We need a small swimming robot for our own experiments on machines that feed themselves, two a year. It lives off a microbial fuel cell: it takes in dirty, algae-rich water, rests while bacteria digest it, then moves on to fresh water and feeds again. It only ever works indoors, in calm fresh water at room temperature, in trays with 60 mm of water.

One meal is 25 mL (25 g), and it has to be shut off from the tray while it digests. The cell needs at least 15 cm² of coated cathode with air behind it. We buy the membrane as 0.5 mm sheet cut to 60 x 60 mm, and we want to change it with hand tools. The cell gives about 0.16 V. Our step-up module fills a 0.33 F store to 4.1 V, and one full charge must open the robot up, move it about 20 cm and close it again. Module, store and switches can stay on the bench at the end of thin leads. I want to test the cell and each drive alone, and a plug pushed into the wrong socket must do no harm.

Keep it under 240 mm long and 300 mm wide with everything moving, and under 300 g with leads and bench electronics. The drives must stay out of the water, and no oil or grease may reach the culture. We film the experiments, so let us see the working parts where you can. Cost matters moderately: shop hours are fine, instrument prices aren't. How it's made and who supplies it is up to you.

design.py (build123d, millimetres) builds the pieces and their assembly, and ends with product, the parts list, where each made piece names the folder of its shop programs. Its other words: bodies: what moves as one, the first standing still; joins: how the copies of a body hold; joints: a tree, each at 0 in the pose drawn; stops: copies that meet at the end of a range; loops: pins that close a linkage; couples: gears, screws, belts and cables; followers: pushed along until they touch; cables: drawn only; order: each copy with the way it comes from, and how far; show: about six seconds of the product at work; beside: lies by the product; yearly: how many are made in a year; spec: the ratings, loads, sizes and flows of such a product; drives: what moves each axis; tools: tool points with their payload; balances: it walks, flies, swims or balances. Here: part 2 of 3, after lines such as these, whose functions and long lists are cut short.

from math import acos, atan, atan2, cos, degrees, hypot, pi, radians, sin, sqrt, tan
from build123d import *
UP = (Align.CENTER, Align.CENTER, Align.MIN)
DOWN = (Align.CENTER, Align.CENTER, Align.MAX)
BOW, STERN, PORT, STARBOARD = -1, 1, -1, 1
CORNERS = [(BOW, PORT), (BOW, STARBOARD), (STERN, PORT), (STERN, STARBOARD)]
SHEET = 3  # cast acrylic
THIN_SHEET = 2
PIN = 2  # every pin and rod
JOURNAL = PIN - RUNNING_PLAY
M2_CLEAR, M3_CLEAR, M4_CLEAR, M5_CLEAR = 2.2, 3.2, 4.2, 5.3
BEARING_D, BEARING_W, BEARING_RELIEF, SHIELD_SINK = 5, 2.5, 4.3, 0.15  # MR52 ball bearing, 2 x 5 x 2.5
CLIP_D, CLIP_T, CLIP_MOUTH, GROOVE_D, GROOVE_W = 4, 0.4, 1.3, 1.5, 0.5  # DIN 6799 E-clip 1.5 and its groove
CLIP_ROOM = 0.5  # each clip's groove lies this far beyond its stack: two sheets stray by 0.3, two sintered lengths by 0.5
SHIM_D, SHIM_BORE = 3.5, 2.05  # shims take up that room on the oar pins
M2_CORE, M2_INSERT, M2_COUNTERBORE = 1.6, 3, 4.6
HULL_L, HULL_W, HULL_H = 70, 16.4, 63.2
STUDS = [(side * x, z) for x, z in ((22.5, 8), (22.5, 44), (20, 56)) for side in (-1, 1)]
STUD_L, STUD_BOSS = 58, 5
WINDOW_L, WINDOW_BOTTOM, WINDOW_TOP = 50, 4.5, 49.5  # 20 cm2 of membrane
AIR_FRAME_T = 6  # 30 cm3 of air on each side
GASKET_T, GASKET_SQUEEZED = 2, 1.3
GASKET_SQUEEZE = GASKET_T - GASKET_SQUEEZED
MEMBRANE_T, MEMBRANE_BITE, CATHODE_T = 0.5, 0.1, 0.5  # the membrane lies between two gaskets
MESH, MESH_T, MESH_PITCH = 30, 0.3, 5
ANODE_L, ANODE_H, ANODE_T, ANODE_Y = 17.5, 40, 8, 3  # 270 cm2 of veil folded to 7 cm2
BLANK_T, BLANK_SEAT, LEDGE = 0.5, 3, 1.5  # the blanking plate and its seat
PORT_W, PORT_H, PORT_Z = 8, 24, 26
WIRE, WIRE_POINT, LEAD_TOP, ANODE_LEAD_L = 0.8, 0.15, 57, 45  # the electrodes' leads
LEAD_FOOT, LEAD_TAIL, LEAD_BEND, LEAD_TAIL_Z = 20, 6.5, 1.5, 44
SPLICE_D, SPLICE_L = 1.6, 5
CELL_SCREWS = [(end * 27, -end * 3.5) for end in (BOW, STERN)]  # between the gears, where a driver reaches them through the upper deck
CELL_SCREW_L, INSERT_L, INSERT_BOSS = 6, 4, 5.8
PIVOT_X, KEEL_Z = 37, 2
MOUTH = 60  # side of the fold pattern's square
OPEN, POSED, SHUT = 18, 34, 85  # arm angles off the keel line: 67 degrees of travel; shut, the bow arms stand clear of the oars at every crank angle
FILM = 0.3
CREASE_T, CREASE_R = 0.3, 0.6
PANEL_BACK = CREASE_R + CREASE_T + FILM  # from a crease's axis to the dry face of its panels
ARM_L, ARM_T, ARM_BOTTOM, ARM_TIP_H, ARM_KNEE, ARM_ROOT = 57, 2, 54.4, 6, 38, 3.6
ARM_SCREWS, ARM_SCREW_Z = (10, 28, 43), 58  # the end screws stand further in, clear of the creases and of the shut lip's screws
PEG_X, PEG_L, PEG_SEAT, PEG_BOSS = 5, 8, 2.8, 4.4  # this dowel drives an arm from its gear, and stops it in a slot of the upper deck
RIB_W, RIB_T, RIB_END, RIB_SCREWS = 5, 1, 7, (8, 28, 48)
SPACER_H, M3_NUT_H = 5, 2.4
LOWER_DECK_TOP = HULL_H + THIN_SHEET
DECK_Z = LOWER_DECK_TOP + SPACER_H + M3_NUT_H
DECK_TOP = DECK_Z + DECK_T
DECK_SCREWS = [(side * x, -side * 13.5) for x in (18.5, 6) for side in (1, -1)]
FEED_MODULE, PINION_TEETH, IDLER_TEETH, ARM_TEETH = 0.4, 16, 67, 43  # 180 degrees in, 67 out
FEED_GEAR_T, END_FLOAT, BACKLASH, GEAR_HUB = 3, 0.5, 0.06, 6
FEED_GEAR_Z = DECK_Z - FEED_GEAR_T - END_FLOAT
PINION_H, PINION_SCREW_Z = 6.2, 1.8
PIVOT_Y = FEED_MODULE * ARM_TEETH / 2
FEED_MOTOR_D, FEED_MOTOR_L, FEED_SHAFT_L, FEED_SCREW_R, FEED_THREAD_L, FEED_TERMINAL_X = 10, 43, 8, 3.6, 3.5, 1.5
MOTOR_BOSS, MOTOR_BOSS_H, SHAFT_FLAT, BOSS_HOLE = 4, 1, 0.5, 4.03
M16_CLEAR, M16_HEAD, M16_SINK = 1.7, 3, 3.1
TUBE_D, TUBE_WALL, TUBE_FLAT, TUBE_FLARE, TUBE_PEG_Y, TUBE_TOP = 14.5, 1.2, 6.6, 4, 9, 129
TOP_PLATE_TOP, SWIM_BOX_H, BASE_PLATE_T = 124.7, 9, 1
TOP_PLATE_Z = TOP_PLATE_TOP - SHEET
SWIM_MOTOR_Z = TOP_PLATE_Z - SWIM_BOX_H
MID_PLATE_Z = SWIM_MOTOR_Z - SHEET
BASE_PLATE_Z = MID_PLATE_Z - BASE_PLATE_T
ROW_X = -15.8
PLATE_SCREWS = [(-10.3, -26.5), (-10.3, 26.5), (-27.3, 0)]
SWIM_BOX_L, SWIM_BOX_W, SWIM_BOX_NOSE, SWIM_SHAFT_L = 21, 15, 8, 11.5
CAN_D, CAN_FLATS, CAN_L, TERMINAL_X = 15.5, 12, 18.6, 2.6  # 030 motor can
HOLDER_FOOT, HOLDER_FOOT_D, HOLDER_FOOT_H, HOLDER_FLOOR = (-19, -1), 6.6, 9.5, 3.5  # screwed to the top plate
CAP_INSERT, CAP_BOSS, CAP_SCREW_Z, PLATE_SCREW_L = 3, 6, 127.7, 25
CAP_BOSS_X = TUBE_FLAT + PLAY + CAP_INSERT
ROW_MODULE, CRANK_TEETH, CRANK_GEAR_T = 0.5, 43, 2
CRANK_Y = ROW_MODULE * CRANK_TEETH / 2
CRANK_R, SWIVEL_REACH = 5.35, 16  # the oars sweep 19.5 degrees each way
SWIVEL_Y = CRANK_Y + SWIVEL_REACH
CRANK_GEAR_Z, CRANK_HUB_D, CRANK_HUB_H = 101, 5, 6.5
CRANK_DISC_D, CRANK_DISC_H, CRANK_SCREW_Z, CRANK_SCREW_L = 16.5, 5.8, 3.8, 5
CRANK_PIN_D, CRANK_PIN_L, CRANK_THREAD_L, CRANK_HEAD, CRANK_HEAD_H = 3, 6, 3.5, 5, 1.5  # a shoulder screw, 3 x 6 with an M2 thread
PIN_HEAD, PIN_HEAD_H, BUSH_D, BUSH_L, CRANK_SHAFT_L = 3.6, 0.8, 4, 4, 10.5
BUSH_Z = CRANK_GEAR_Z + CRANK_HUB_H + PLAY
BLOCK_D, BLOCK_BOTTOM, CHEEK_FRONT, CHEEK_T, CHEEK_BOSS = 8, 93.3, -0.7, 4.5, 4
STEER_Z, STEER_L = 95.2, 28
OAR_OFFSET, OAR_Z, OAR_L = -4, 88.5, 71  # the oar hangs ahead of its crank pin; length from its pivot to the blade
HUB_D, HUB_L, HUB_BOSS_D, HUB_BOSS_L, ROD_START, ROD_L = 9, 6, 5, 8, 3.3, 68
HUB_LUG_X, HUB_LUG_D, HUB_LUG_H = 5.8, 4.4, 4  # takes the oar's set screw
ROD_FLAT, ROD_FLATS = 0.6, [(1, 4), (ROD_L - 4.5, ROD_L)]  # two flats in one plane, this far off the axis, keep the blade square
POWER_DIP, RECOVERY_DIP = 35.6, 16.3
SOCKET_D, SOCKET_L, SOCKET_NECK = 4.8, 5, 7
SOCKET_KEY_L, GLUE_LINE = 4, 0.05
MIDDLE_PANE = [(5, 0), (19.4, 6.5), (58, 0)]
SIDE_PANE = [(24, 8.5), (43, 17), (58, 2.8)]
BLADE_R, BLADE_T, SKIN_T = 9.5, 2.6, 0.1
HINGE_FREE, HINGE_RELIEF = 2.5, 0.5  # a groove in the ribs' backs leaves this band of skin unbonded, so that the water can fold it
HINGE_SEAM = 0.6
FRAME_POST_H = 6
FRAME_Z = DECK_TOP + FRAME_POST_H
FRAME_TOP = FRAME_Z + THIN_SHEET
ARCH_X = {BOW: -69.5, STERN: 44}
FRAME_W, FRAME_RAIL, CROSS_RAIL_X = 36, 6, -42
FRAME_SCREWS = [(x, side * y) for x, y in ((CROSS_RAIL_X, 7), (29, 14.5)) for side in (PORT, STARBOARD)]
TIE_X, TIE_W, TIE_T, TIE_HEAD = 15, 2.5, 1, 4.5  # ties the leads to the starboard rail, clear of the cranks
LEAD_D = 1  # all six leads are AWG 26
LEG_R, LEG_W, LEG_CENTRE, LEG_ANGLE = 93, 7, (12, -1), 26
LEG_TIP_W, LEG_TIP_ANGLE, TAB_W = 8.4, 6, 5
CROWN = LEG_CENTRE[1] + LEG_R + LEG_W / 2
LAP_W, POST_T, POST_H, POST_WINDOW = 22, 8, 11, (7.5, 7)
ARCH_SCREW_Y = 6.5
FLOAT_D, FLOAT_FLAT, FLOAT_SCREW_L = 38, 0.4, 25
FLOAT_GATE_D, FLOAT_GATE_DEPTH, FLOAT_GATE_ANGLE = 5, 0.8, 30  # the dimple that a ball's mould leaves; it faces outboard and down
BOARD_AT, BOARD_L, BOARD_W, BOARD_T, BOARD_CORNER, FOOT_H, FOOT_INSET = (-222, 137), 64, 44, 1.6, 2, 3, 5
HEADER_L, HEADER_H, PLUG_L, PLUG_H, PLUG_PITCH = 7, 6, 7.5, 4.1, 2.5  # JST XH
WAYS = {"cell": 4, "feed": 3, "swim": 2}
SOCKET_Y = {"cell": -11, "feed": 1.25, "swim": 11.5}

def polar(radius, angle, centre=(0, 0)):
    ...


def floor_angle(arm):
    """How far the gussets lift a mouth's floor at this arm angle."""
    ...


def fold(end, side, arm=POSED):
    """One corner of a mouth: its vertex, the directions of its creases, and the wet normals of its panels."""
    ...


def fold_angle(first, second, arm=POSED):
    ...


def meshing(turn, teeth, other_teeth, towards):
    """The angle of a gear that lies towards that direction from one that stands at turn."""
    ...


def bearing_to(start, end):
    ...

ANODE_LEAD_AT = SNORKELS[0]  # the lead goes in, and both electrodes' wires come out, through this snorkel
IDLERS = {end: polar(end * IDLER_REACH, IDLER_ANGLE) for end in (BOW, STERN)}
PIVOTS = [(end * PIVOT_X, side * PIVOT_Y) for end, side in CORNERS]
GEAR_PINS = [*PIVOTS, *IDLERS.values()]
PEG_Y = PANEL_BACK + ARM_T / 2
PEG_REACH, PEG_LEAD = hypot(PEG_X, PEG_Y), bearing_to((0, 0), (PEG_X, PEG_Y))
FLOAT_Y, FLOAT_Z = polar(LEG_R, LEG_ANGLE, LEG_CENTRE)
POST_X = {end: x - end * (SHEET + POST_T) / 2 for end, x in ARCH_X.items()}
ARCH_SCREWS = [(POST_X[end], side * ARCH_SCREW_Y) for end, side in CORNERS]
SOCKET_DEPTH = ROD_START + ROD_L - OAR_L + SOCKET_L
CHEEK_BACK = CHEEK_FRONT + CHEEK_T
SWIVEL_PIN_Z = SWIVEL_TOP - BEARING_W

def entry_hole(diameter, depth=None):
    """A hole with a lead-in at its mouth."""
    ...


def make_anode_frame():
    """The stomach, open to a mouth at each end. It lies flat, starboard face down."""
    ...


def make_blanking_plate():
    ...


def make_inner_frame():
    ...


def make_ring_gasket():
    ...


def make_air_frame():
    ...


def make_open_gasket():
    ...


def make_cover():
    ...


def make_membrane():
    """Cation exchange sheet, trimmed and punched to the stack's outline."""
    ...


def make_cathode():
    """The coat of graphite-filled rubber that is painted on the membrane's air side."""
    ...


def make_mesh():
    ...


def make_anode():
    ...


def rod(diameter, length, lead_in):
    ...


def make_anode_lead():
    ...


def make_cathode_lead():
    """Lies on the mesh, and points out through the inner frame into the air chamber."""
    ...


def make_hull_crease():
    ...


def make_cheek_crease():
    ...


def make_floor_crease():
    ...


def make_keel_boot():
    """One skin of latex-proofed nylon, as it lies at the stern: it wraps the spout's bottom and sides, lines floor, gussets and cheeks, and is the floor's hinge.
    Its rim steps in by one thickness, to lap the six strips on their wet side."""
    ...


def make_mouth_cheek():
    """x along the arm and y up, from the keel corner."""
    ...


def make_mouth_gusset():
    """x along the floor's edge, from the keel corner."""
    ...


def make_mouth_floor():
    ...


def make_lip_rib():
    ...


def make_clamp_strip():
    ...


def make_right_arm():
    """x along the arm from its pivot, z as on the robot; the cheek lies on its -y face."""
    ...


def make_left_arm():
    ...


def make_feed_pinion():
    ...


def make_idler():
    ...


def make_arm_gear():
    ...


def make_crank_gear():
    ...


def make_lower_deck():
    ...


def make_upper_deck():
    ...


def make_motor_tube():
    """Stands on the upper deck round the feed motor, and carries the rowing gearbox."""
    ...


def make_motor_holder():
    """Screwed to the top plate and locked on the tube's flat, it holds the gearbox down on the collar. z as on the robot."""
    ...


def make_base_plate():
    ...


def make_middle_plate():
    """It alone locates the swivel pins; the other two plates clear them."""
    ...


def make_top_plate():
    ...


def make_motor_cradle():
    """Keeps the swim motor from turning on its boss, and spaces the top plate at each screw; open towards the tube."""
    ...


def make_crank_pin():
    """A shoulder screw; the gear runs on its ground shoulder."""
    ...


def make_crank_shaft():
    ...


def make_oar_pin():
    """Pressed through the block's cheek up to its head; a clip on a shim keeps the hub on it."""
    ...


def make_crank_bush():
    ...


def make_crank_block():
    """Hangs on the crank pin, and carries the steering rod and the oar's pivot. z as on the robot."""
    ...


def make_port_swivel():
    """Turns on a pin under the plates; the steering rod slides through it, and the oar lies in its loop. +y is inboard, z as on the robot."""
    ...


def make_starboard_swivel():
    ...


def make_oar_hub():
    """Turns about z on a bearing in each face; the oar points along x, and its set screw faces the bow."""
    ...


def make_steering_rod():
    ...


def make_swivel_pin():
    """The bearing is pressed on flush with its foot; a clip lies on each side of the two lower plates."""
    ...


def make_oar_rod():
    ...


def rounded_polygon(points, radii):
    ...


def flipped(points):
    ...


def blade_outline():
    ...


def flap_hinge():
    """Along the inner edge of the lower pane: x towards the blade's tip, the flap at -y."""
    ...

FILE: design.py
def ribbed_blade():
    """The rigid layer of a paddle, on the skin at z = 0, before the flap is cut free."""
    with BuildPart() as blade:
        with BuildSketch():
            add(blade_outline())
            add(rounded_polygon(flipped(MIDDLE_PANE) + MIDDLE_PANE[1:2], (1.8, 5, 1.1, 5)), mode=Mode.SUBTRACT)
            add(rounded_polygon(SIDE_PANE[::-1], (1, 7.3, 1)), mode=Mode.SUBTRACT)
            add(rounded_polygon(flipped(SIDE_PANE), (1, 7.3, 1)), mode=Mode.SUBTRACT)
        extrude(amount=BLADE_T)
        fillet(blade.edges().group_by(Axis.Z)[-1].filter_by(lambda edge: edge.center().X > SOCKET_L + 0.1), 0.6)
        with BuildSketch(Plane(flap_hinge().origin, x_dir=flap_hinge().y_dir, z_dir=flap_hinge().x_dir)):  # the flap's joint: a relief behind, a seam in front, and the stop between them
            Rectangle(HINGE_FREE, 2 * HINGE_RELIEF)
            with Locations((0, BLADE_T)):
                RegularPolygon(HINGE_SEAM / 2, 4)
        extrude(amount=MOUTH, both=True, mode=Mode.SUBTRACT)
    return blade.part


def make_port_paddle():
    oar = Plane.YZ.shift_origin((0, 0, (BLADE_T - SKIN_T) / 2))
    with BuildPart() as paddle:
        add(ribbed_blade())
        with Locations(flap_hinge()):
            Box(MOUTH * 2, MOUTH, 10, align=(Align.CENTER, Align.MAX, Align.CENTER), mode=Mode.SUBTRACT)
        with Locations(oar):
            Cylinder(SOCKET_D / 2, SOCKET_L + 0.5, align=UP)
        with Locations(oar.offset(SOCKET_L + 0.5)):
            Cone(SOCKET_D / 2, 1.8, SOCKET_NECK - SOCKET_L - 0.5, align=UP)
        with Locations(oar.reverse()):
            entry_hole(PIN + 2 * GLUE_LINE, SOCKET_DEPTH - SOCKET_KEY_L)
        with BuildSketch(oar):  # keyed to the rod's flat
            Circle(PIN / 2 + GLUE_LINE)
            with Locations((0, ROD_FLAT + GLUE_LINE)):
                Rectangle(2 * PIN, PIN, align=(Align.CENTER, Align.MIN), mode=Mode.SUBTRACT)
        extrude(amount=SOCKET_DEPTH, mode=Mode.SUBTRACT)
    return paddle.part


def make_port_flap():
    with BuildPart() as flap:
        add(ribbed_blade())
        with Locations(flap_hinge()):
            Box(MOUTH * 2, MOUTH, 10, align=(Align.CENTER, Align.MIN, Align.CENTER), mode=Mode.SUBTRACT)
    return flap.part


def make_starboard_paddle():
    with BuildPart() as paddle:
        add(mirror(make_port_paddle(), Plane.XZ, mode=Mode.PRIVATE))
    return paddle.part


def make_starboard_flap():
    with BuildPart() as flap:
        add(mirror(make_port_flap(), Plane.XZ, mode=Mode.PRIVATE))
    return flap.part


def make_paddle_skin():
    with BuildPart() as skin:
        with BuildSketch():
            add(blade_outline())
            Rectangle(2 * SOCKET_NECK, MOUTH, mode=Mode.SUBTRACT)
        extrude(amount=SKIN_T)
    return skin.part


# Float frame and arches

def make_frame_post():
    """Cemented to the upper deck; the float frame is screwed down on it."""
    with BuildPart() as post:
        with BuildSketch():
            RectangleRounded(FRAME_RAIL, FRAME_RAIL, 1)
        extrude(amount=FRAME_POST_H)
        Hole(1)  # M2
    return post.part


def make_float_frame():
    bow, stern = (ARCH_X[end] + end * (1.5 * SHEET + 1) for end in (BOW, STERN))
    fore, aft = (POST_X[end] - end * (POST_T / 2 + 1) for end in (BOW, STERN))
    with BuildPart() as frame:
        with BuildSketch():
            with Locations(((bow + stern) / 2, 0)):
                RectangleRounded(stern - bow, FRAME_W, 2)
            for start, stop in ((fore, CROSS_RAIL_X - FRAME_RAIL / 2), (CROSS_RAIL_X + FRAME_RAIL / 2, aft)):
                with Locations(((start + stop) / 2, 0)):
                    RectangleRounded(stop - start, FRAME_W - 2 * FRAME_RAIL, 3, mode=Mode.SUBTRACT)
            with Locations(*FRAME_SCREWS, *ARCH_SCREWS):
                Circle(M2_CLEAR / 2, mode=Mode.SUBTRACT)
        extrude(amount=THIN_SHEET)
    return frame.part


def make_leg():
    """x out from the keel line, y up from the keel."""
    def band(width, start, end):
        with BuildSketch() as arc:
            with BuildLine():
                edges = [CenterArc(LEG_CENTRE, LEG_R + way * width / 2, start, end - start) for way in (-1, 1)]
                Line(edges[0] @ 0, edges[1] @ 0)
                Line(edges[0] @ 1, edges[1] @ 1)
            make_face()
        return arc.sketch

    shank, tip = band(LEG_W, LEG_ANGLE, 90), band(LEG_TIP_W, LEG_ANGLE, LEG_ANGLE + LEG_TIP_ANGLE)
    with BuildPart() as leg:
        with BuildSketch():
            add([shank, tip])
            with Locations((0, CROWN)):
                Rectangle(LEG_CENTRE[0], LEG_W, align=(Align.MIN, Align.MAX))
            with Locations((LEG_CENTRE[0], FRAME_TOP)):
                Rectangle(TAB_W, CROWN - LEG_W / 2 - FRAME_TOP, align=(Align.MIN, Align.MIN))
            with Locations((FLOAT_Y, FLOAT_Z)):
                Circle(LEG_TIP_W / 2)
                Circle(M4_CLEAR / 2, mode=Mode.SUBTRACT)
        extrude(amount=SHEET)
    return leg.part


def crown_face(height):
    with BuildSketch() as face:
        with Locations((0, FRAME_TOP)):
            Rectangle(LAP_W, height, align=(Align.CENTER, Align.MIN))
        fillet(face.vertices().group_by(Axis.Y)[-1], 1)
    return face.sketch


def make_arch_post():
    """Cemented behind the butt of two legs; two screws hold the whole arch on the float frame."""
    with BuildPart() as post:
        with BuildSketch():
            add(crown_face(POST_H))
            with Locations((0, FRAME_TOP + POST_H / 2)):
                RectangleRounded(*POST_WINDOW, 1, mode=Mode.SUBTRACT)
        extrude(amount=POST_T)
        with Locations(*[Plane.ZX.shift_origin((y, 0, POST_T / 2)).offset(FRAME_TOP + POST_H) for y in (-ARCH_SCREW_Y, ARCH_SCREW_Y)]):
            Hole(M2_CLEAR / 2)
    return post.part


def make_arch_lap():
    """Cemented across the butt of two legs, which makes them one arch."""
    with BuildPart() as lap:
        extrude(crown_face(CROWN - FRAME_TOP), amount=SHEET)
    return lap.part


def make_float():
    """A pierced foam ball, flat where the leg bears on it at z = 0."""
    with BuildPart() as ball:
        with Locations((0, 0, FLOAT_FLAT - FLOAT_D / 2)):
            Sphere(FLOAT_D / 2)
        Box(FLOAT_D, FLOAT_D, FLOAT_D, align=UP, mode=Mode.SUBTRACT)
        Hole(1.5, FLOAT_SCREW_L)
        with Locations(Plane.YZ.shift_origin((0, 0, FLOAT_FLAT - FLOAT_D / 2)).offset(FLOAT_D / 2)):
            Hole(FLOAT_GATE_D / 2, FLOAT_GATE_DEPTH)
    return ball.part


# Bench board

def make_bench_board():
    with BuildPart() as board:
        with BuildSketch():
            RectangleRounded(BOARD_L, BOARD_W, BOARD_CORNER)
        extrude(amount=BOARD_T)
    return board.part


def xh_socket(ways):
    """JST XH side-entry header, its mouth at x = 0 facing +x."""
    back, row = (Align.MAX, Align.CENTER, Align.CENTER), (ways - 1) * PLUG_PITCH
    with BuildPart() as socket:
        with Locations((0, 0, HEADER_H / 2)):
            Box(HEADER_L, row + 4.9, HEADER_H, align=back)
            Box(HEADER_L - 2, row + 3.2, PLUG_H, align=back, mode=Mode.SUBTRACT)
        with Locations(*[(0, way * row / 2, HEADER_H - 0.5) for way in (-1, 1)]):
            Box(4.2, 1.2, 1.2, align=back, mode=Mode.SUBTRACT)  # keyways
    return socket.part


def xh_plug(ways):
    """JST XHP housing, its wires leaving at x = 0."""
    back, row = (Align.MAX, Align.CENTER, Align.CENTER), (ways - 1) * PLUG_PITCH
    with BuildPart() as plug:
        Box(PLUG_L, row + 3.2, PLUG_H + 0.04, align=back)  # held by friction
        Box(0.8, row + 4.8, PLUG_H, align=back)
        with Locations(*[(0, way * row / 2, 2.3) for way in (-1, 1)]):
            Box(PLUG_L - 1, 1, 1, align=back)  # keys
    return plug.part


def make_board_socket():
    return xh_socket(WAYS["swim"])


def make_lead_plug():
    return xh_plug(WAYS["swim"])


def make_feed_socket():
    return xh_socket(WAYS["feed"])


def make_feed_plug():
    return xh_plug(WAYS["feed"])


def make_cell_socket():
    return xh_socket(WAYS["cell"])


def make_cell_plug():
    return xh_plug(WAYS["cell"])


def make_rubber_foot():
    with BuildPart() as foot:
        Cone(3.35, 4, FOOT_H, align=DOWN)
    return foot.part


# Bought units

def make_feed_motor():
    """10 mm coreless motor with a 1024:1 planetary gearhead; its face at z = 0, the shaft pointing down."""
    with BuildPart() as motor:
        Cylinder(FEED_MOTOR_D / 2, FEED_MOTOR_L, align=UP)
        Cylinder(MOTOR_BOSS / 2, MOTOR_BOSS_H, align=DOWN)
        with Locations((-FEED_TERMINAL_X, 0, FEED_MOTOR_L), (FEED_TERMINAL_X, 0, FEED_MOTOR_L)):
            Box(0.4, 1.2, 2, align=UP)  # terminals
        Cylinder(PIN / 2 + 0.02, 8, mode=Mode.SUBTRACT)
        with Locations((-FEED_SCREW_R, 0), (FEED_SCREW_R, 0)):
            Cylinder(0.8, FEED_THREAD_L, align=UP, mode=Mode.SUBTRACT)
    return motor.part


def motor_shaft(length):
    with BuildPart() as shaft:
        with Locations((0, 0, 4)):
            Cylinder(PIN / 2, length + 4, align=DOWN)
        with Locations((PIN / 2 - SHAFT_FLAT, 0, -3)):
            Box(PIN, PIN, length, align=(Align.MIN, Align.CENTER, Align.MAX), mode=Mode.SUBTRACT)
    return shaft.part


def make_feed_motor_shaft():
    return motor_shaft(FEED_SHAFT_L)


def make_swim_gearbox():
    """The flat right-angle gearbox of the swim motor; its underside at z = 0, the shaft pointing down."""
    with BuildPart() as gearbox:
        with BuildSketch() as plan:
            with Locations((0, -SWIM_BOX_NOSE)):
                Rectangle(SWIM_BOX_W, SWIM_BOX_L, align=(Align.CENTER, Align.MIN))
            fillet(plan.vertices().group_by(Axis.Y)[0], 2)
        extrude(amount=SWIM_BOX_H)
        Cylinder(MOTOR_BOSS / 2, 2 * MOTOR_BOSS_H, align=DOWN)
        Cylinder(PIN / 2 + 0.02, 8, mode=Mode.SUBTRACT)
    return gearbox.part


def make_swim_motor():
    with BuildPart() as motor:
        start = SWIM_BOX_L - SWIM_BOX_NOSE
        with BuildSketch(Plane.XZ.offset(-start)):
            with Locations((0, CAN_FLATS / 2)):
                Circle(CAN_D / 2)
                Rectangle(CAN_D, CAN_FLATS, mode=Mode.INTERSECT)
        extrude(amount=-CAN_L)
        with Locations(*[(way * TERMINAL_X, start + CAN_L, CAN_FLATS / 2) for way in (-1, 1)]):
            Box(0.4, 3, 1.2)  # terminals
    return motor.part


def make_swim_motor_shaft():
    return motor_shaft(SWIM_SHAFT_L)


def sleeve(outside, bore, height):
    with BuildPart() as ring:
        Cylinder(outside / 2, height, align=UP)
        Hole(bore / 2)
    return ring.part


def make_bearing_inner():
    return sleeve(2.9, PIN, BEARING_W)


def make_bearing_outer():
    """With its two shields, which lie below the faces of the rings."""
    with BuildPart() as ring:
        add(sleeve(BEARING_D, 2.94, BEARING_W))
        with Locations((0, 0, 0), (0, 0, BEARING_W)):
            Cylinder(BEARING_RELIEF / 2, 2 * SHIELD_SINK, mode=Mode.SUBTRACT)
    return ring.part


def make_oar_shim():
    """Picked at assembly, 0.1 to 1 thick in all, to leave the hub 0.1 of end float; it bears on the inner ring alone."""
    return sleeve(SHIM_D, SHIM_BORE, CLIP_ROOM)


def make_deck_spacer():
    return sleeve(6, M3_CLEAR, SPACER_H)


def make_splice():
    return sleeve(SPLICE_D, WIRE - 0.02, SPLICE_L)


def make_cable_tie():
    """As drawn tight round a rail and the leads on it, its tail cut off."""
    inside = (FRAME_RAIL, THIN_SHEET + LEAD_D)
    with BuildPart() as tie:
        with BuildSketch(Plane.YZ):
            RectangleRounded(*[size + 2 * TIE_T for size in inside], TIE_T)
            Rectangle(*inside, mode=Mode.SUBTRACT)
        extrude(amount=TIE_W / 2, both=True)
        with Locations((0, -FRAME_RAIL / 2, 0)):
            Box(TIE_HEAD, TIE_HEAD - TIE_T, TIE_HEAD, align=(Align.CENTER, Align.MAX, Align.CENTER))
    return tie.part


# Standard fasteners

def screw(d, length, head, height, crown, drive):
    """The head stands on z = 0. drive: the hexagon socket's size, "slot" or "cross"."""
    with BuildPart() as bolt:
        Cylinder(head / 2, height, align=UP)
        fillet(bolt.edges().sort_by(Axis.Z)[-1], crown)
        Cylinder(d / 2, length, align=DOWN)
        chamfer(bolt.edges().sort_by(Axis.Z)[0], d / 8)
        with BuildSketch(Plane.XY.offset(height)):
            if drive == "slot":
                Rectangle(2 * head, 0.3 * d)
            elif drive == "cross":
                Rectangle(0.55 * head, 0.25 * d)
                Rectangle(0.25 * d, 0.55 * head)
            else:
                RegularPolygon(drive / 2, 6, major_radius=False)
        extrude(amount=-0.55 * height, mode=Mode.SUBTRACT)
    return bolt.part


def m2_pan_screw(length):
    return screw(2, length, 4, 1.6, 0.85, "cross")


def make_motor_screw():
    with BuildPart() as bolt:
        Cylinder(0.8, 4, align=DOWN)
        Cone(0.8, M16_HEAD / 2, 0.7, align=DOWN)
        with BuildSketch():
            Rectangle(1.6, 0.4)
            Rectangle(0.4, 1.6)
        extrude(amount=-0.5, mode=Mode.SUBTRACT)
    return bolt.part


def set_screw(d, length):
    with BuildPart() as grub:
        Cylinder(d / 2, length, align=DOWN)
        chamfer(grub.edges().sort_by(Axis.Z)[0], d / 8)
        with BuildSketch():
            RegularPolygon(0.22 * d, 6, major_radius=False)
        extrude(amount=-0.39 * length, mode=Mode.SUBTRACT)
    return grub.part


def nut(d, flats, height):
    with BuildPart() as hexagon:
        with BuildSketch():
            RegularPolygon(flats / 2, 6, major_radius=False)
        extrude(amount=height)
        add(rod(flats * 1.16, height, flats * 0.07), mode=Mode.INTERSECT)
        Hole(d / 2)
    return hexagon.part


def threaded_insert(d, outside, length):
    with BuildPart() as insert:
        Cylinder(outside / 2, length, align=DOWN)
        Hole(d / 2)
    return insert.part


def make_pin_clip():
    """Its mouth faces +x."""
    with BuildPart() as clip:
        with BuildSketch():
            Circle(CLIP_D / 2)
            Circle(GROOVE_D / 2, mode=Mode.SUBTRACT)
            Rectangle(CLIP_D, CLIP_MOUTH, align=(Align.MIN, Align.CENTER), mode=Mode.SUBTRACT)
        extrude(amount=CLIP_T)
    return clip.part


def make_stud():
    with BuildPart() as stud:
        Cylinder(2.5, STUD_L, align=DOWN)
        chamfer(stud.edges().filter_by(GeomType.CIRCLE), 0.5)
    return stud.part


# Places

def at(origin, x_dir, z_dir):
    return Plane(origin, x_dir=x_dir, z_dir=z_dir).location


def upright(y):
    """A plate of the stack, from y towards port."""
    return Plane.XZ.offset(-y).location


def layer(side, inner, thickness):
    """A plate of the stack that starts so far from the keel line."""
    return upright(-inner if side == PORT else inner + thickness)


def gasket(side, inner, bite=GASKET_SQUEEZE / 2):
    """A gasket at its free thickness, which bites so far into the face inboard of it."""
    return layer(side, inner - bite, GASKET_T)


INNER_FRAME_Y = HULL_W / 2 + GASKET_SQUEEZED
AIR_FRAME_Y = INNER_FRAME_Y + SHEET + GASKET_SQUEEZED
COVER_Y = AIR_FRAME_Y + AIR_FRAME_T + GASKET_SQUEEZED
NUT_Y = COVER_Y + SHEET
CATHODE_LEAD_Y = HULL_W / 2 + CATHODE_T + MESH_T + WIRE / 2
SPLICE_PLACES = [Pos(*ANODE_LEAD_AT, LEAD_TOP - SPLICE_L), Pos(0, CATHODE_LEAD_Y + LEAD_TAIL - SPLICE_L, LEAD_TAIL_Z) * Rot(-90, 0, 0)]
SIDES, ENDS = (PORT, STARBOARD), (BOW, STERN)


def panel(corner, along, wet, start, thickness):
    """A flat piece of a mouth whose wet face lies start behind the creases' axes."""
    axes = fold(*corner)
    hand = corner[0] * corner[1]
    return at(axes["vertex"] - axes[wet] * (start + thickness * (hand > 0)), axes[along], axes[wet] * hand)


def on_panel(corner, along, wet, x, y, depth):
    """A fastener of a mouth, its +z to the wet side, depth behind the creases' axes."""
    place = panel(corner, along, wet, depth, 0) * Pos(x, y)
    return at(place.position, fold(*corner)[along], fold(*corner)[wet])


def crease_place(corner, along, first, second):
    axes = fold(*corner) | {"hull": Vector(0, 0, 1), "wet hull": Vector(0, -corner[1], 0)}
    return at(axes["vertex"], axes[along], axes[first] + axes[second])


CREASE_WAYS = {"hull": ("hull", "wet hull", "wet cheek"), "cheek": ("diagonal", "wet cheek", "wet gusset"), "floor": ("floor", "wet gusset", "wet floor")}


def floor_place(end):
    return at((end * PIVOT_X, 0, KEEL_Z), fold(end, PORT)["floor"], fold(end, PORT)["wet floor"]) * Pos(0, 0, -PANEL_BACK)


def arm_angle(corner):
    return bearing_to((0, 0), tuple(fold(*corner)["arm"]))


def arm_place(corner):
    return Pos(corner[0] * PIVOT_X, corner[1] * PIVOT_Y) * Rot(0, 0, arm_angle(corner))


def arm_gear_angle(corner):
    return arm_angle(corner) + corner[0] * corner[1] * PEG_LEAD + 90 / ARM_TEETH


IDLER_TURN = meshing(arm_gear_angle((STERN, STARBOARD)), ARM_TEETH, IDLER_TEETH, bearing_to(PIVOTS[3], IDLERS[STERN]))
PINION_TURN = meshing(IDLER_TURN, IDLER_TEETH, PINION_TEETH, bearing_to(IDLERS[STERN], (0, 0))) % (360 / PINION_TEETH) + 90
PINION_PLACE = Pos(0, 0, FEED_GEAR_Z + FEED_GEAR_T - PINION_H) * Rot(0, 0, PINION_TURN)
FILM_FACE = CREASE_R + CREASE_T


def crank_place(side):
    return Pos(ROW_X, side * CRANK_Y, CRANK_GEAR_Z) * Rot(0, 0, 90 * side + 90 / CRANK_TEETH)


def block_place(side):
    return Pos(ROW_X, side * (CRANK_Y + CRANK_R))


def oar_place(side):
    """x along the oar from its pivot, z towards the bow."""
    return at((ROW_X + OAR_OFFSET, side * (CRANK_Y + CRANK_R), OAR_Z), (0, side * cos(radians(POWER_DIP)), -sin(radians(POWER_DIP))), (-1, 0, 0))


def paddle_place(side):
    return oar_place(side) * Pos(OAR_L - SOCKET_L, 0, (SKIN_T - BLADE_T) / 2)


def crosswise(x, way):
    """A plate of an arch, from x along the hull that way."""
    return at((x, 0, 0), (0, way, 0), (way, 0, 0))


def leg_place(end, side):
    return crosswise(ARCH_X[end] - side * SHEET / 2, side)


def float_place(end, side, depth):
    outboard = (0, *polar(side, -side * FLOAT_GATE_ANGLE))
    return at((ARCH_X[end] - end * (depth + SHEET / 2), side * FLOAT_Y, FLOAT_Z), outboard, (-end, 0, 0))


ALONG_X = Rot(0, 90, 0)
BOARD_PLACE = Pos(*BOARD_AT, FOOT_H)
SOCKET_PLACES = {name: BOARD_PLACE * Pos(BOARD_L / 2, y, BOARD_T) for name, y in SOCKET_Y.items()}
PLUG_PLACES = {name: place * Pos(PLUG_L - HEADER_L + 2, 0, HEADER_H / 2) for name, place in SOCKET_PLACES.items()}
BEARING_PLACES = [*[Pos(ROW_X, side * SWIVEL_Y, SWIVEL_PIN_Z) for side in SIDES], *[oar_place(side) * Pos(0, 0, z) for z in (HUB_L / 2 - BEARING_W, -HUB_L / 2) for side in SIDES]]
CLIP_PLACES = [
    *[Pos(ROW_X, side * SWIVEL_Y, z) * Rot(0, 0, -90 * side) for z in (BASE_PLATE_Z - CLIP_ROOM - CLIP_T, SWIM_MOTOR_Z) for side in SIDES],
    *[oar_place(side) * Pos(0, 0, HUB_L / 2 + CLIP_ROOM) for side in SIDES],
]

if __name__ == "__main__":
    ring_gasket, open_gasket, inner_frame, air_frame, cover = make_ring_gasket(), make_open_gasket(), make_inner_frame(), make_air_frame(), make_cover()
    stud, insert, m5_nut, m3_nut, m2_nut = make_stud(), threaded_insert(2, M2_INSERT, INSERT_L), nut(5, 8, 4.7), nut(3, 5.5, M3_NUT_H), nut(2, 4, 1.6)
    deck_screw, cell_screw, plate_screw = screw(3, 14, 5.7, 1.65, 1.35, 2), screw(2, CELL_SCREW_L, 3.8, 2, 0.2, 1.5), screw(3, PLATE_SCREW_L, 5.5, 3, 0.3, 2.5)
    arm_screw, rib_screw, frame_screw, arch_screw = m2_pan_screw(6), m2_pan_screw(3), m2_pan_screw(8), m2_pan_screw(16)
    float_screw, motor_screw, grub = screw(4, FLOAT_SCREW_L, 7, 2.6, 0.6, "slot"), make_motor_screw(), set_screw(2, CRANK_SCREW_L)
    gear_pin, arm_peg, deck_spacer, frame_post, splice = rod(PIN, 12, 0.2), rod(PIN, PEG_L, 0.2), make_deck_spacer(), make_frame_post(), make_splice()
    idler, arm_gear, right_arm, left_arm = make_idler(), make_arm_gear(), make_right_arm(), make_left_arm()
    cheek, gusset, floor, lip_rib, clamp_strip = make_mouth_cheek(), make_mouth_gusset(), make_mouth_floor(), make_lip_rib(), make_clamp_strip()
    hull_crease, cheek_crease, floor_crease, keel_boot = make_hull_crease(), make_cheek_crease(), make_floor_crease(), make_keel_boot()
    crank_gear, crank_pin, crank_block, oar_pin, oar_hub = make_crank_gear(), make_crank_pin(), make_crank_block(), make_oar_pin(), make_oar_hub()
    steering_rod, swivel_pin, oar_rod, skin = make_steering_rod(), make_swivel_pin(), make_oar_rod(), make_paddle_skin()
    bearing_inner, bearing_outer, pin_clip, short_grub = make_bearing_inner(), make_bearing_outer(), make_pin_clip(), set_screw(2, 3)
    oar_shim, foot = make_oar_shim(), make_rubber_foot()
    leg, post, lap, ball = make_leg(), make_arch_post(), make_arch_lap(), make_float()
    swim_place = Pos(ROW_X, -CRANK_Y, SWIM_MOTOR_Z)

    assembly = Compound(children=[
        upright(0) * make_anode_frame(),  # Anode frame-1
        *[Pos(*spot, HULL_H) * insert for spot in CELL_SCREWS],  # Insert
        upright(BLANK_SEAT - HULL_W / 2) * make_blanking_plate(),  # Blanking plate-1
        Pos(0, ANODE_Y, WINDOW_BOTTOM) * make_anode(),  # Anode-1
        Pos(*ANODE_LEAD_AT, LEAD_TOP - ANODE_LEAD_L) * make_anode_lead(),  # Anode lead-1
        upright(HULL_W / 2) * make_membrane(),  # Membrane-1

        upright(HULL_W / 2 + CATHODE_T) * make_cathode(),  # Cathode-1
        upright(HULL_W / 2 + CATHODE_T + MESH_T) * Pos(0, PORT_Z) * make_mesh(),  # Mesh-1
        Pos(0, CATHODE_LEAD_Y, LEAD_TAIL_Z - LEAD_FOOT) * make_cathode_lead(),  # Cathode lead-1
        *[place * splice for place in SPLICE_PLACES],  # Splice
        gasket(PORT, HULL_W / 2) * ring_gasket,  # Ring gasket-1
        gasket(STARBOARD, HULL_W / 2, MEMBRANE_BITE) * ring_gasket,  # Ring gasket-2
        gasket(STARBOARD, HULL_W / 2 - MEMBRANE_T - GASKET_SQUEEZED, GASKET_SQUEEZE - MEMBRANE_BITE) * ring_gasket,  # Ring gasket-3
        *[layer(side, INNER_FRAME_Y, SHEET) * inner_frame for side in SIDES],  # Inner frame
        *[gasket(side, y - GASKET_SQUEEZED) * open_gasket for y in (AIR_FRAME_Y, COVER_Y) for side in SIDES],  # Open gasket
        *[layer(side, AIR_FRAME_Y, AIR_FRAME_T) * air_frame for side in SIDES],  # Air frame
        *[layer(side, COVER_Y, SHEET) * cover for side in SIDES],  # Cover
        *[upright(-STUD_L / 2) * Pos(*spot) * stud for spot in STUDS],  # Stud
        *[layer(side, NUT_Y, 4.7) * Pos(*spot) * m5_nut for side in SIDES for spot in STUDS],  # Stack nut

        Pos(0, 0, HULL_H) * make_lower_deck(),  # Lower deck-1
        *[Pos(*spot, LOWER_DECK_TOP) * cell_screw for spot in CELL_SCREWS],  # Cell screw
        *[Pos(*spot, HULL_H) * gear_pin for spot in GEAR_PINS],  # Gear pin
        *[Pos(*spot, HULL_H) * Rot(180, 0, 0) * deck_screw for spot in DECK_SCREWS],  # Deck screw
        *[Pos(*spot, LOWER_DECK_TOP) * deck_spacer for spot in DECK_SCREWS],  # Deck spacer
        *[Pos(*spot, DECK_Z - M3_NUT_H) * m3_nut for spot in DECK_SCREWS[:2]],  # Steel nut
        *[Pos(*spot, DECK_Z - M3_NUT_H) * m3_nut for spot in DECK_SCREWS[2:]],  # Deck nut
        *[Pos(*spot, DECK_TOP) * m3_nut for spot in DECK_SCREWS],  # Deck nut
        Pos(0, 0, DECK_Z) * make_upper_deck(),  # Upper deck-1
        Pos(0, 0, DECK_TOP) * make_feed_motor(),  # Feed motor-1
        Pos(0, 0, DECK_TOP) * Rot(0, 0, PINION_TURN) * make_feed_motor_shaft(),  # Feed motor shaft-1
        *[Pos(way * FEED_SCREW_R, 0, DECK_Z + 0.05) * Rot(180, 0, 0) * motor_screw for way in (-1, 1)],  # Motor screw
        PINION_PLACE * make_feed_pinion(),  # Feed pinion-1
        PINION_PLACE * Pos(PIN / 2 - SHAFT_FLAT + 3, 0, PINION_SCREW_Z) * ALONG_X * set_screw(1.6, 3),  # Pinion screw-1
        *[Pos(*IDLERS[end], FEED_GEAR_Z) * Rot(0, 0, IDLER_TURN + 180 * (end == BOW)) * idler for end in ENDS],  # Idler
        *[Pos(*pivot, FEED_GEAR_Z) * Rot(0, 0, arm_gear_angle(corner)) * arm_gear for pivot, corner in zip(PIVOTS, CORNERS)],  # Arm gear
        *[arm_place(corner) * right_arm for corner in CORNERS[::3]],  # Right arm
        *[arm_place(corner) * left_arm for corner in CORNERS[1:3]],  # Left arm
        *[arm_place(corner) * Pos(PEG_X, corner[0] * corner[1] * PEG_Y, FEED_GEAR_Z - PEG_SEAT) * arm_peg for corner in CORNERS],  # Arm peg

        *[panel(corner, "arm", "wet cheek", FILM_FACE, FILM) * cheek for corner in CORNERS],  # Mouth cheek
        *[panel(corner, "arm", "wet cheek", FILM_FACE - RIB_T, RIB_T) * Pos(0, ARM_SCREW_Z - KEEL_Z) * clamp_strip for corner in CORNERS],  # Clamp strip
        *[on_panel(corner, "arm", "wet cheek", x, ARM_SCREW_Z - KEEL_Z, FILM_FACE - RIB_T) * arm_screw for corner in CORNERS for x in ARM_SCREWS],  # Arm screw
        *[on_panel(corner, "arm", "wet cheek", x, ARM_SCREW_Z - KEEL_Z, PANEL_BACK + ARM_T + 1.6) * m2_nut for corner in CORNERS for x in ARM_SCREWS],  # Arm nut
        *[panel(corner, "floor", "wet gusset", FILM_FACE, FILM) * gusset for corner in CORNERS],  # Mouth gusset
        *[panel(corner, "floor", "wet gusset", PANEL_BACK, RIB_T) * Pos(MOUTH - RIB_W / 2, 0) * Rot(0, 0, 90) * lip_rib for corner in CORNERS],  # Lip rib
        *[on_panel(corner, "floor", "wet gusset", MOUTH - RIB_W / 2, y, FILM_FACE) * rib_screw for corner in CORNERS for y in RIB_SCREWS],  # Rib screw
        *[on_panel(corner, "floor", "wet gusset", MOUTH - RIB_W / 2, y, PANEL_BACK + RIB_T + 1.6) * m2_nut for corner in CORNERS for y in RIB_SCREWS],  # Rib nut
        *[floor_place(end) * floor for end in ENDS],  # Mouth floor
        *[crease_place(corner, *CREASE_WAYS["hull"]) * hull_crease for corner in CORNERS],  # Hull crease
        *[crease_place(corner, *CREASE_WAYS["cheek"]) * cheek_crease for corner in CORNERS],  # Cheek crease
        *[crease_place(corner, *CREASE_WAYS["floor"]) * floor_crease for corner in CORNERS],  # Floor crease
        *[Rot(0, 0, turn) * keel_boot for turn in (180, 0)],  # Keel boot

        Pos(0, 0, DECK_TOP) * make_motor_tube(),  # Motor tube-1
        Pos(0, 0, BASE_PLATE_Z) * make_base_plate(),  # Base plate-1
        Pos(0, 0, MID_PLATE_Z) * make_middle_plate(),  # Middle plate-1
        Pos(0, 0, SWIM_MOTOR_Z) * make_motor_cradle(),  # Motor cradle-1
        Pos(0, 0, TOP_PLATE_Z) * make_top_plate(),  # Top plate-1
        *[Pos(*spot, BASE_PLATE_Z) * Rot(180, 0, 0) * plate_screw for spot in PLATE_SCREWS],  # Plate screw
        *[Pos(*spot, TOP_PLATE_TOP) * m3_nut for spot in PLATE_SCREWS],  # Steel nut
        Location() * make_motor_holder(),  # Motor holder-1
        Pos(CAP_BOSS_X, 0, CAP_SCREW_Z) * ALONG_X * threaded_insert(2, M2_INSERT, CAP_INSERT),  # Holder insert-1
        Pos(TUBE_FLAT + 3, 0, CAP_SCREW_Z) * ALONG_X * short_grub,  # Holder screw-1
        Pos(*HOLDER_FOOT, TOP_PLATE_TOP + HOLDER_FLOOR) * m2_pan_screw(6),  # Foot screw-1
        swim_place * make_swim_gearbox(),  # Swim gearbox-1
        swim_place * make_swim_motor(),  # Swim motor-1
        swim_place * Rot(0, 0, 180 + 90 / CRANK_TEETH) * make_swim_motor_shaft(),  # Swim motor shaft-1
        Pos(ROW_X, CRANK_Y, BUSH_Z) * make_crank_bush(),  # Crank bush-1
        Pos(ROW_X, CRANK_Y, BUSH_Z + BUSH_L) * make_crank_shaft(),  # Crank shaft-1
        *[crank_place(side) * crank_gear for side in SIDES],  # Crank gear
        *[crank_place(side) * Pos(0, -tip - CRANK_SCREW_L, CRANK_SCREW_Z) * Rot(90, 0, 0) * grub for side, tip in zip(SIDES, (PIN / 2 - SHAFT_FLAT, JOURNAL / 2))],  # Set screw
        *[block_place(side) * Pos(0, 0, CRANK_GEAR_Z + CRANK_DISC_H) * crank_pin for side in SIDES],  # Crank pin
        *[block_place(side) * crank_block for side in SIDES],  # Crank block
        *[block_place(side) * at((0, -side * BLOCK_D / 2, STEER_Z), (1, 0, 0), (0, side, 0)) * steering_rod for side in SIDES],  # Steering rod
        *[Pos(ROW_X, side * SWIVEL_Y, SWIVEL_PIN_Z) * swivel_pin for side in SIDES],  # Swivel pin
        Pos(ROW_X, -SWIVEL_Y) * make_port_swivel(),  # Port swivel-1
        Pos(ROW_X, SWIVEL_Y) * make_starboard_swivel(),  # Starboard swivel-1
        *[place * bearing_inner for place in BEARING_PLACES],  # Bearing inner ring
        *[place * bearing_outer for place in BEARING_PLACES],  # Bearing outer ring
        *[block_place(side) * Pos(CHEEK_BACK, 0, OAR_Z) * ALONG_X * oar_pin for side in SIDES],  # Oar pin
        *[oar_place(side) * Pos(0, 0, HUB_L / 2) * oar_shim for side in SIDES],  # Oar shim
        *[place * pin_clip for place in CLIP_PLACES],  # Pin clip
        *[oar_place(side) * oar_hub for side in SIDES],  # Oar hub
        *[oar_place(side) * Pos(HUB_LUG_X, 0, ROD_FLAT + 3) * short_grub for side in SIDES],  # Oar screw
        *[oar_place(side) * Pos(ROD_START, 0) * ALONG_X * oar_rod for side in SIDES],  # Oar rod
        paddle_place(PORT) * make_port_paddle(),  # Port paddle-1
        paddle_place(PORT) * make_port_flap(),  # Port flap-1
        paddle_place(STARBOARD) * make_starboard_paddle(),  # Starboard paddle-1
        paddle_place(STARBOARD) * make_starboard_flap(),  # Starboard flap-1
        *[paddle_place(side) * Pos(0, 0, -SKIN_T) * skin for side in SIDES],  # Paddle skin

        *[Pos(*spot, DECK_TOP) * frame_post for spot in FRAME_SCREWS],  # Frame post
        Pos(0, 0, FRAME_Z) * make_float_frame(),  # Float frame-1
        *[Pos(*spot, FRAME_TOP) * frame_screw for spot in FRAME_SCREWS],  # Frame screw
        *[crosswise(ARCH_X[end] - end * SHEET / 2, -end) * post for end in ENDS],  # Arch post
        *[leg_place(*corner) * leg for corner in CORNERS],  # Leg
        *[crosswise(ARCH_X[end] + end * SHEET / 2, end) * lap for end in ENDS],  # Arch lap
        *[Pos(*spot, FRAME_TOP + POST_H) * arch_screw for spot in ARCH_SCREWS],  # Arch screw
        *[Pos(*spot, FRAME_Z) * Rot(180, 0, 0) * m2_nut for spot in ARCH_SCREWS],  # Arch nut
        *[float_place(end, side, -SHEET) * ball for end, side in CORNERS],  # Float
        *[float_place(end, side, 0) * float_screw for end, side in CORNERS],  # Float screw
        Pos(TIE_X, (FRAME_W - FRAME_RAIL) / 2, FRAME_Z + (THIN_SHEET + LEAD_D) / 2) * make_cable_tie(),  # Cable tie-1

        BOARD_PLACE * make_bench_board(),  # Bench board-1
        *[BOARD_PLACE * Pos(end * (BOARD_L / 2 - FOOT_INSET), side * (BOARD_W / 2 - FOOT_INSET)) * foot for end, side in CORNERS],  # Rubber foot
        SOCKET_PLACES["swim"] * make_board_socket(),  # Board socket-1
        PLUG_PLACES["swim"] * make_lead_plug(),  # Lead plug-1
        SOCKET_PLACES["feed"] * make_feed_socket(),  # Feed socket-1
        PLUG_PLACES["feed"] * make_feed_plug(),  # Feed plug-1
        SOCKET_PLACES["cell"] * make_cell_socket(),  # Cell socket-1
        PLUG_PLACES["cell"] * make_cell_plug(),  # Cell plug-1
    ])


# The product

CLEAR, WHITE, IVORY, BLACK = "clear", "white plastic", "#e6e0d2 plastic", "black plastic"
NYLON = {"material": "PA6", "finish": "#ece8df plastic"}
STAINLESS = {"material": "stainless steel 304", "finish": "steel"}
PIECES = {
    "Anode frame": ("resin", IVORY), "Blanking plate": ("PC", "#d2a078 plastic"), "Inner frame": ("acrylic", CLEAR), "Air frame": ("acrylic", CLEAR), "Cover": ("acrylic", CLEAR),
    "Ring gasket": ("foam", IVORY), "Open gasket": ("foam", IVORY),
    "Anode lead": ("titanium grade 2", "steel"), "Cathode lead": ("stainless steel 316", "steel"),
    "Lower deck": ("acrylic", CLEAR), "Upper deck": ("PC", CLEAR), "Feed pinion": ("aluminium 6061-T6", "aluminium"), "Idler": ("acetal (POM)", WHITE), "Arm gear": ("acetal (POM)", WHITE),
    "Right arm": ("PA12", IVORY), "Left arm": ("PA12", IVORY),
    "Mouth cheek": ("acetate", CLEAR), "Mouth gusset": ("acetate", CLEAR), "Mouth floor": ("acetate", CLEAR), "Clamp strip": ("acetate", IVORY), "Lip rib": ("acetate", IVORY),
    "Hull crease": ("rubber NR", CLEAR), "Cheek crease": ("rubber NR", CLEAR), "Floor crease": ("rubber NR", CLEAR), "Keel boot": ("fabric", CLEAR),
    "Motor tube": ("PA12", IVORY), "Motor holder": ("PA12", IVORY), "Base plate": ("ABS", BLACK), "Middle plate": ("acrylic", CLEAR), "Top plate": ("acrylic", CLEAR), "Motor cradle": ("PA12", BLACK),
    "Crank gear": ("acetal (POM)", WHITE), "Crank shaft": ("stainless steel 303", "steel"), "Oar pin": ("stainless steel 303", "steel"), "Crank bush": ("phosphor bronze", "bronze"),
    "Crank block": ("PA12", IVORY), "Port swivel": ("PA12", IVORY), "Starboard swivel": ("PA12", IVORY), "Oar hub": ("PA12", IVORY),
    "Steering rod": ("stainless steel 316", "steel"), "Swivel pin": ("stainless steel 316", "steel"), "Oar rod": ("stainless steel 316", "steel"),
    "Port paddle": ("resin", "#d5dde2 plastic"), "Starboard paddle": ("resin", "#d5dde2 plastic"), "Port flap": ("resin", "#d5dde2 plastic"), "Starboard flap": ("resin", "#d5dde2 plastic"), "Paddle skin": ("rubber NR", "black rubber"),
    "Frame post": ("acrylic", CLEAR), "Float frame": ("PC", CLEAR), "Arch post": ("acrylic", CLEAR), "Leg": ("ABS", BLACK), "Arch lap": ("ABS", BLACK), "Bench board": ("FR4", "green plastic"),
}
made = {name: {"folder": name.lower().replace(" ", "_"), "material": material, "finish": finish} for name, (material, finish) in PIECES.items()}
for name in ("Mouth cheek", "Mouth gusset", "Mouth floor"):
    made[name]["flexible"] = True

FEED_MOTOR = "coreless planetary gear motor 10 mm, 1024:1, 6 V, 11 rpm, 46 ohm, run at 0.03 N m"
SWIM_MOTOR = "flat right-angle gear motor, 030 can with precious-metal brushes, 6 V, 85 rpm, 40 ohm, 10 mA idle, 0.01 N m at 39 mA"
BEARING = "stainless ball bearing MR52ZZ, 2 x 5 x 2.5"


def thread(male, d, pitch, start, end):
    return {"male": male, "d": d, "pitch": pitch, "from": list(start), "to": list(end)}


bought = {
    "Anode": {"bought": "carbon fibre veil 20 g/m2, 270 cm2, folded", "material": "felt", "finish": "black felt", "grams": 0.6},
    "Membrane": {"bought": "cation exchange membrane CMI-7000, sulphonated polystyrene, 0.5 thick, 60 x 60", "material": "PS", "finish": "#d2a078 plastic"},
    "Cathode": {"bought": "conductive paint of liquid rubber, white spirit and graphite, 2:3:1, brushed on in place", "material": "rubber NR", "finish": "black rubber"},
    "Mesh": {"bought": "stainless steel 316 woven mesh, 30 x 30", "material": "stainless steel 316", "finish": "steel", "grams": 0.4},
    "Splice": {"bought": "uninsulated parallel crimp splice, 0.5 to 0.75 mm2 in all, 1.6 x 5, tinned copper", "material": "copper", "finish": "zinc steel"},
    "Stud": {"bought": "ROD M5x58", **NYLON, "material": "acetal (POM)"},  # acetal hardly swells in water, so the gaskets stay squeezed
    "Stack nut": {"bought": "ISO4032 M5", **NYLON},  # run down until the stack measures its width, and locked with varnish
    "Insert": {"bought": "INSERT M2x4"}, "Cell screw": {"bought": "ISO4762 M2x6", **STAINLESS}, "Deck screw": {"bought": "ISO7380 M3x14", **NYLON}, "Deck nut": {"bought": "ISO4032 M3", **NYLON},
    "Steel nut": {"bought": "ISO4032 M3", **STAINLESS},
    "Deck spacer": {"bought": "round spacer M3 x 5, bore 3.2, outside 6, nylon", **NYLON},
    "Gear pin": {"bought": "ISO2338 2x12", **STAINLESS}, "Arm peg": {"bought": "ISO2338 2x8", **STAINLESS},
    "Feed motor": {"bought": FEED_MOTOR, "material": "steel", "finish": "zinc steel", "grams": 11, "threads": [thread(False, 1.6, 0.35, (x, 0, 0), (x, 0, FEED_THREAD_L)) for x in (-FEED_SCREW_R, FEED_SCREW_R)]},
    "Feed motor shaft": {"bought": FEED_MOTOR, "material": "steel", "finish": "steel", "grams": 0.3},
    "Motor screw": {"bought": "countersunk screw ISO 7046 M1.6x4", **STAINLESS, "threads": [thread(True, 1.6, 0.35, (0, 0, -0.7), (0, 0, -4))]},
    "Pinion screw": {"bought": "ISO4026 M1.6x3", **STAINLESS}, "Set screw": {"bought": "ISO4026 M2x5", **STAINLESS}, "Oar screw": {"bought": "ISO4026 M2x3", **STAINLESS},  # all with a nylon locking patch
    "Holder insert": {"bought": "INSERT M2x3"}, "Holder screw": {"bought": "ISO4026 M2x3", **STAINLESS}, "Foot screw": {"bought": "ISO7045 M2x6", **NYLON},
    "Crank pin": {"bought": "low-head socket shoulder screw 3 x 6, M2, with a locking patch", **STAINLESS, "threads": [thread(True, 2, 0.4, (0, 0, -CRANK_PIN_L), (0, 0, -CRANK_PIN_L - CRANK_THREAD_L))]},
    "Pin clip": {"bought": "DIN6799 1.5", "material": "stainless spring steel 301", "finish": "steel"},
    "Oar shim": {"bought": "shim washer 2 x 3.5 x 0.5, from a set of 0.1 to 0.5", **STAINLESS},
    "Arm screw": {"bought": "ISO7045 M2x6", **NYLON}, "Arm nut": {"bought": "ISO4032 M2", **NYLON}, "Rib screw": {"bought": "ISO7045 M2x3", **NYLON}, "Rib nut": {"bought": "ISO4032 M2", **NYLON},
    "Plate screw": {"bought": "ISO4762 M3x25", "material": "PA6", "finish": BLACK},  # drawn down on the cradle's posts with 0.05 N m, and locked with varnish
    "Swim gearbox": {"bought": SWIM_MOTOR, "material": "acetal (POM)", "finish": BLACK, "grams": 3},
    "Swim motor": {"bought": SWIM_MOTOR, "material": "steel", "finish": "zinc steel", "grams": 11},
    "Swim motor shaft": {"bought": SWIM_MOTOR, "material": "steel", "finish": "steel", "grams": 0.4},
    "Bearing inner ring": {"bought": BEARING, "material": "stainless steel 420", "finish": "steel", "grams": 0.06},
    "Bearing outer ring": {"bought": BEARING, "material": "stainless steel 420", "finish": "blackened steel", "grams": 0.14},
    "Frame screw": {"bought": "ISO7045 M2x8", **NYLON}, "Arch screw": {"bought": "ISO7045 M2x16", **NYLON}, "Arch nut": {"bought": "ISO4032 M2", **NYLON},
    "Cable tie": {"bought": "nylon cable tie 2.5 x 100", **NYLON, "flexible": True},
    "Float": {"bought": "expanded polystyrene ball, 38 mm", "material": "foam", "finish": WHITE, "grams": 0.6},
    "Float screw": {"bought": "nylon cheese head screw M4x25", **NYLON, "threads": [thread(True, 4, -0.7, (0, 0, 0), (0, 0, -FLOAT_SCREW_L))]},
    "Rubber foot": {"bought": "FOOT 8x3"},
    "Board socket": {"bought": "JST S2B-XH-A header, 2 ways, 3 A", "material": "PA6", "finish": WHITE, "grams": 0.25},
    "Lead plug": {"bought": "JST XHP-2 plug, 2 ways, 3 A", "material": "PA6", "finish": WHITE, "grams": 0.2},
    "Feed socket": {"bought": "JST S3B-XH-A header, 3 ways, 3 A", "material": "PA6", "finish": WHITE, "grams": 0.3},
    "Feed plug": {"bought": "JST XHP-3 plug, 3 ways, 3 A", "material": "PA6", "finish": WHITE, "grams": 0.25},
    "Cell socket": {"bought": "JST S4B-XH-A header, 4 ways, 3 A", "material": "PA6", "finish": WHITE, "grams": 0.4},
    "Cell plug": {"bought": "JST XHP-4 plug, 4 ways, 3 A", "material": "PA6", "finish": WHITE, "grams": 0.3},
}

END_NAME, SIDE_NAME = {BOW: "bow", STERN: "stern"}, {PORT: "port", STARBOARD: "starboard"}
ARMS = ["Right arm-1", "Left arm-1", "Left arm-2", "Right arm-2"]
SOCKETS, PLUGS = ["Cell socket-1", "Feed socket-1", "Board socket-1"], ["Cell plug-1", "Feed plug-1", "Lead plug-1"]
Z = [0, 0, 1]


def copies(name, *numbers):
    return [f"{name}-{n}" for n in numbers]


def every(name, count):
    return copies(name, *range(1, count + 1))


def arm_fasteners(name, n):
    return copies(name, *range((n - 1) * len(ARM_SCREWS) + 1, n * len(ARM_SCREWS) + 1))


def rib_fasteners(name, n):
    return copies(name, *range((n - 1) * len(RIB_SCREWS) + 1, n * len(RIB_SCREWS) + 1))


def rings(*numbers):
    return copies("Bearing outer ring", *numbers) + copies("Bearing inner ring", *numbers)


def put(names, side, travel=30):
    return {"put": [names] if isinstance(names, str) else names, "from": list(side), "travel": travel}


def built(name, steps, side, travel):
    return [{"group": name, "steps": steps}, put("@" + name, side, travel)]


def span(value):
    return sorted(value(arm) - value(POSED) for arm in (OPEN, SHUT))


FLAP_FOLD = 45  # as far as the water bends the skin on the return
STROKE_SECONDS = 1.4
FEED_RATIO = ARM_TEETH / PINION_TEETH
FEED_RANGE = span(lambda arm: arm * FEED_RATIO)
SWEEP = degrees(atan(CRANK_R / sqrt(SWIVEL_REACH**2 - CRANK_R**2)))

bodies = {"hull": [], "feed pinion": ["Feed motor shaft-1", "Feed pinion-1", "Pinion screw-1"]}
joints = [{"name": "feed", "type": "hinge", "on": "hull", "moves": "feed pinion", "at": [0, 0, FEED_GEAR_Z], "axis": Z, "range": FEED_RANGE}]
loops, couples, followers, stops = [], [], [], []
joins = [
    ["Blanking plate-1", "Anode frame-1", "glue"], ["Anode lead-1", "Anode frame-1", "glue"],
    ["Anode lead-1", "Anode-1", "press"],  # the veil is folded tight, and the pointed lead is pushed through its layers
    ["Cathode-1", "Membrane-1", "glue"], ["Mesh-1", "Cathode-1", "glue"],  # the paint clings to the membrane, and the mesh is pressed into it while it is wet
    ["Cathode lead-1", "Mesh-1", "weld"], ["Splice-1", "Anode lead-1", "crimp"], ["Splice-2", "Cathode lead-1", "crimp"],
    *[[insert, "Anode frame-1", "glue"] for insert in every("Insert", 2)], *[[pin, "Lower deck-1", "glue"] for pin in every("Gear pin", 6)],
    ["Motor tube-1", "Upper deck-1", "glue"], ["Holder insert-1", "Motor holder-1", "press"], ["Crank bush-1", "Middle plate-1", "glue"],
    *[[post, "Upper deck-1", "glue"] for post in every("Frame post", 4)],
    ["Cable tie-1", "Float frame-1", "tie"],  # it closes on its own ratchet
    *[[f"{plate}-{(n + 1) // 2}", f"Leg-{n}", "glue"] for plate in ("Arch lap", "Arch post") for n in range(1, 5)],
    *[[foot, "Bench board-1", "glue"] for foot in every("Rubber foot", 4)], *[[socket, "Bench board-1", "solder"] for socket in SOCKETS],
    *[[plug, socket, "press"] for plug, socket in zip(PLUGS, SOCKETS)],  # held by its contacts and friction latch, and pulled out by hand
]

# Mouths: the pinion drives an idler at each end, the idler one arm, that arm its twin; the gussets lift the floor.
for n, end in enumerate(ENDS, 1):
    name = END_NAME[end]
    bodies[f"{name} idler"] = [f"Idler-{n}"]
    bodies[f"{name} floor"] = [f"Mouth floor-{n}"]
    joints += [
        {"name": f"{name} idler", "type": "hinge", "on": "hull", "moves": f"{name} idler", "at": [*IDLERS[end], FEED_GEAR_Z], "axis": Z},
        {"name": f"{name} floor", "type": "hinge", "on": "hull", "moves": f"{name} floor", "at": [end * PIVOT_X, 0, KEEL_Z], "axis": [0, -end, 0], "range": span(floor_angle), "flexes": f"Keel boot-{n}"},
    ]
    joins += [[f"Keel boot-{n}", "Anode frame-1", "glue"], [f"Keel boot-{n}", f"Mouth floor-{n}", "glue"]]  # it is bonded to the cheeks, gussets and strips too, and folds with them
    led, twin = CORNERS.index((end, end)) + 1, CORNERS.index((end, -end)) + 1
    couples += [
        {"follows": f"{name} idler", "drive": "feed", "ratio": -PINION_TEETH / IDLER_TEETH, "between": [f"Idler-{n}", "Feed pinion-1"]},
        {"follows": f"{name} {SIDE_NAME[end]} arm", "drive": f"{name} idler", "ratio": -IDLER_TEETH / ARM_TEETH, "between": [f"Arm gear-{led}", f"Idler-{n}"]},
        {"follows": f"{name} {SIDE_NAME[-end]} arm", "drive": f"{name} {SIDE_NAME[end]} arm", "ratio": -1, "between": [f"Arm gear-{twin}", f"Arm gear-{led}"]},
    ]
for n, (end, side) in enumerate(CORNERS, 1):
    name, axes, floor_copy = f"{END_NAME[end]} {SIDE_NAME[side]}", fold(end, side), f"Mouth floor-{ENDS.index(end) + 1}"
    bodies[f"{name} arm"] = [ARMS[n - 1], f"Arm peg-{n}", f"Arm gear-{n}", f"Mouth cheek-{n}", f"Clamp strip-{n}", f"Hull crease-{n}", *arm_fasteners("Arm screw", n), *arm_fasteners("Arm nut", n)]
    bodies[f"{name} gusset"] = [f"Mouth gusset-{n}", f"Lip rib-{n}", f"Cheek crease-{n}", f"Floor crease-{n}", *rib_fasteners("Rib screw", n), *rib_fasteners("Rib nut", n)]
    joints += [
        {"name": f"{name} arm", "type": "hinge", "on": "hull", "moves": f"{name} arm", "at": [*PIVOTS[n - 1], FEED_GEAR_Z], "axis": Z, "range": span(lambda arm: end * side * arm), "flexes": f"Hull crease-{n}"},
        {"name": f"{name} gusset", "type": "hinge", "on": f"{name} arm", "moves": f"{name} gusset", "at": list(axes["vertex"] + axes["diagonal"] * MOUTH / 2), "axis": list(axes["wet cheek"].cross(axes["wet gusset"]).normalized()),
         "range": span(lambda arm: fold_angle("wet cheek", "wet gusset", arm)), "flexes": f"Cheek crease-{n}"},
    ]
    loops.append({"between": [f"{name} gusset", f"{END_NAME[end]} floor"], "at": list(axes["vertex"] + axes["floor"] * MOUTH / 2), "axis": list(axes["floor"]), "flexes": f"Floor crease-{n}"})
    joins += [[f"Arm peg-{n}", ARMS[n - 1], "glue"], [f"Arm peg-{n}", f"Arm gear-{n}", "press"], [f"Lip rib-{n}", f"Mouth gusset-{n}", "glue"]]
    stops += [{"joint": f"{name} arm", "at": angle, "between": [f"Arm peg-{n}", "Upper deck-1"]} for angle in span(lambda arm: end * side * arm)]
    joins += [[f"{strip_name}-{n}", other, "glue"] for strip_name, others in (("Hull crease", ("Anode frame-1", f"Mouth cheek-{n}")), ("Cheek crease", (f"Mouth cheek-{n}", f"Mouth gusset-{n}")), ("Floor crease", (f"Mouth gusset-{n}", floor_copy))) for other in others]
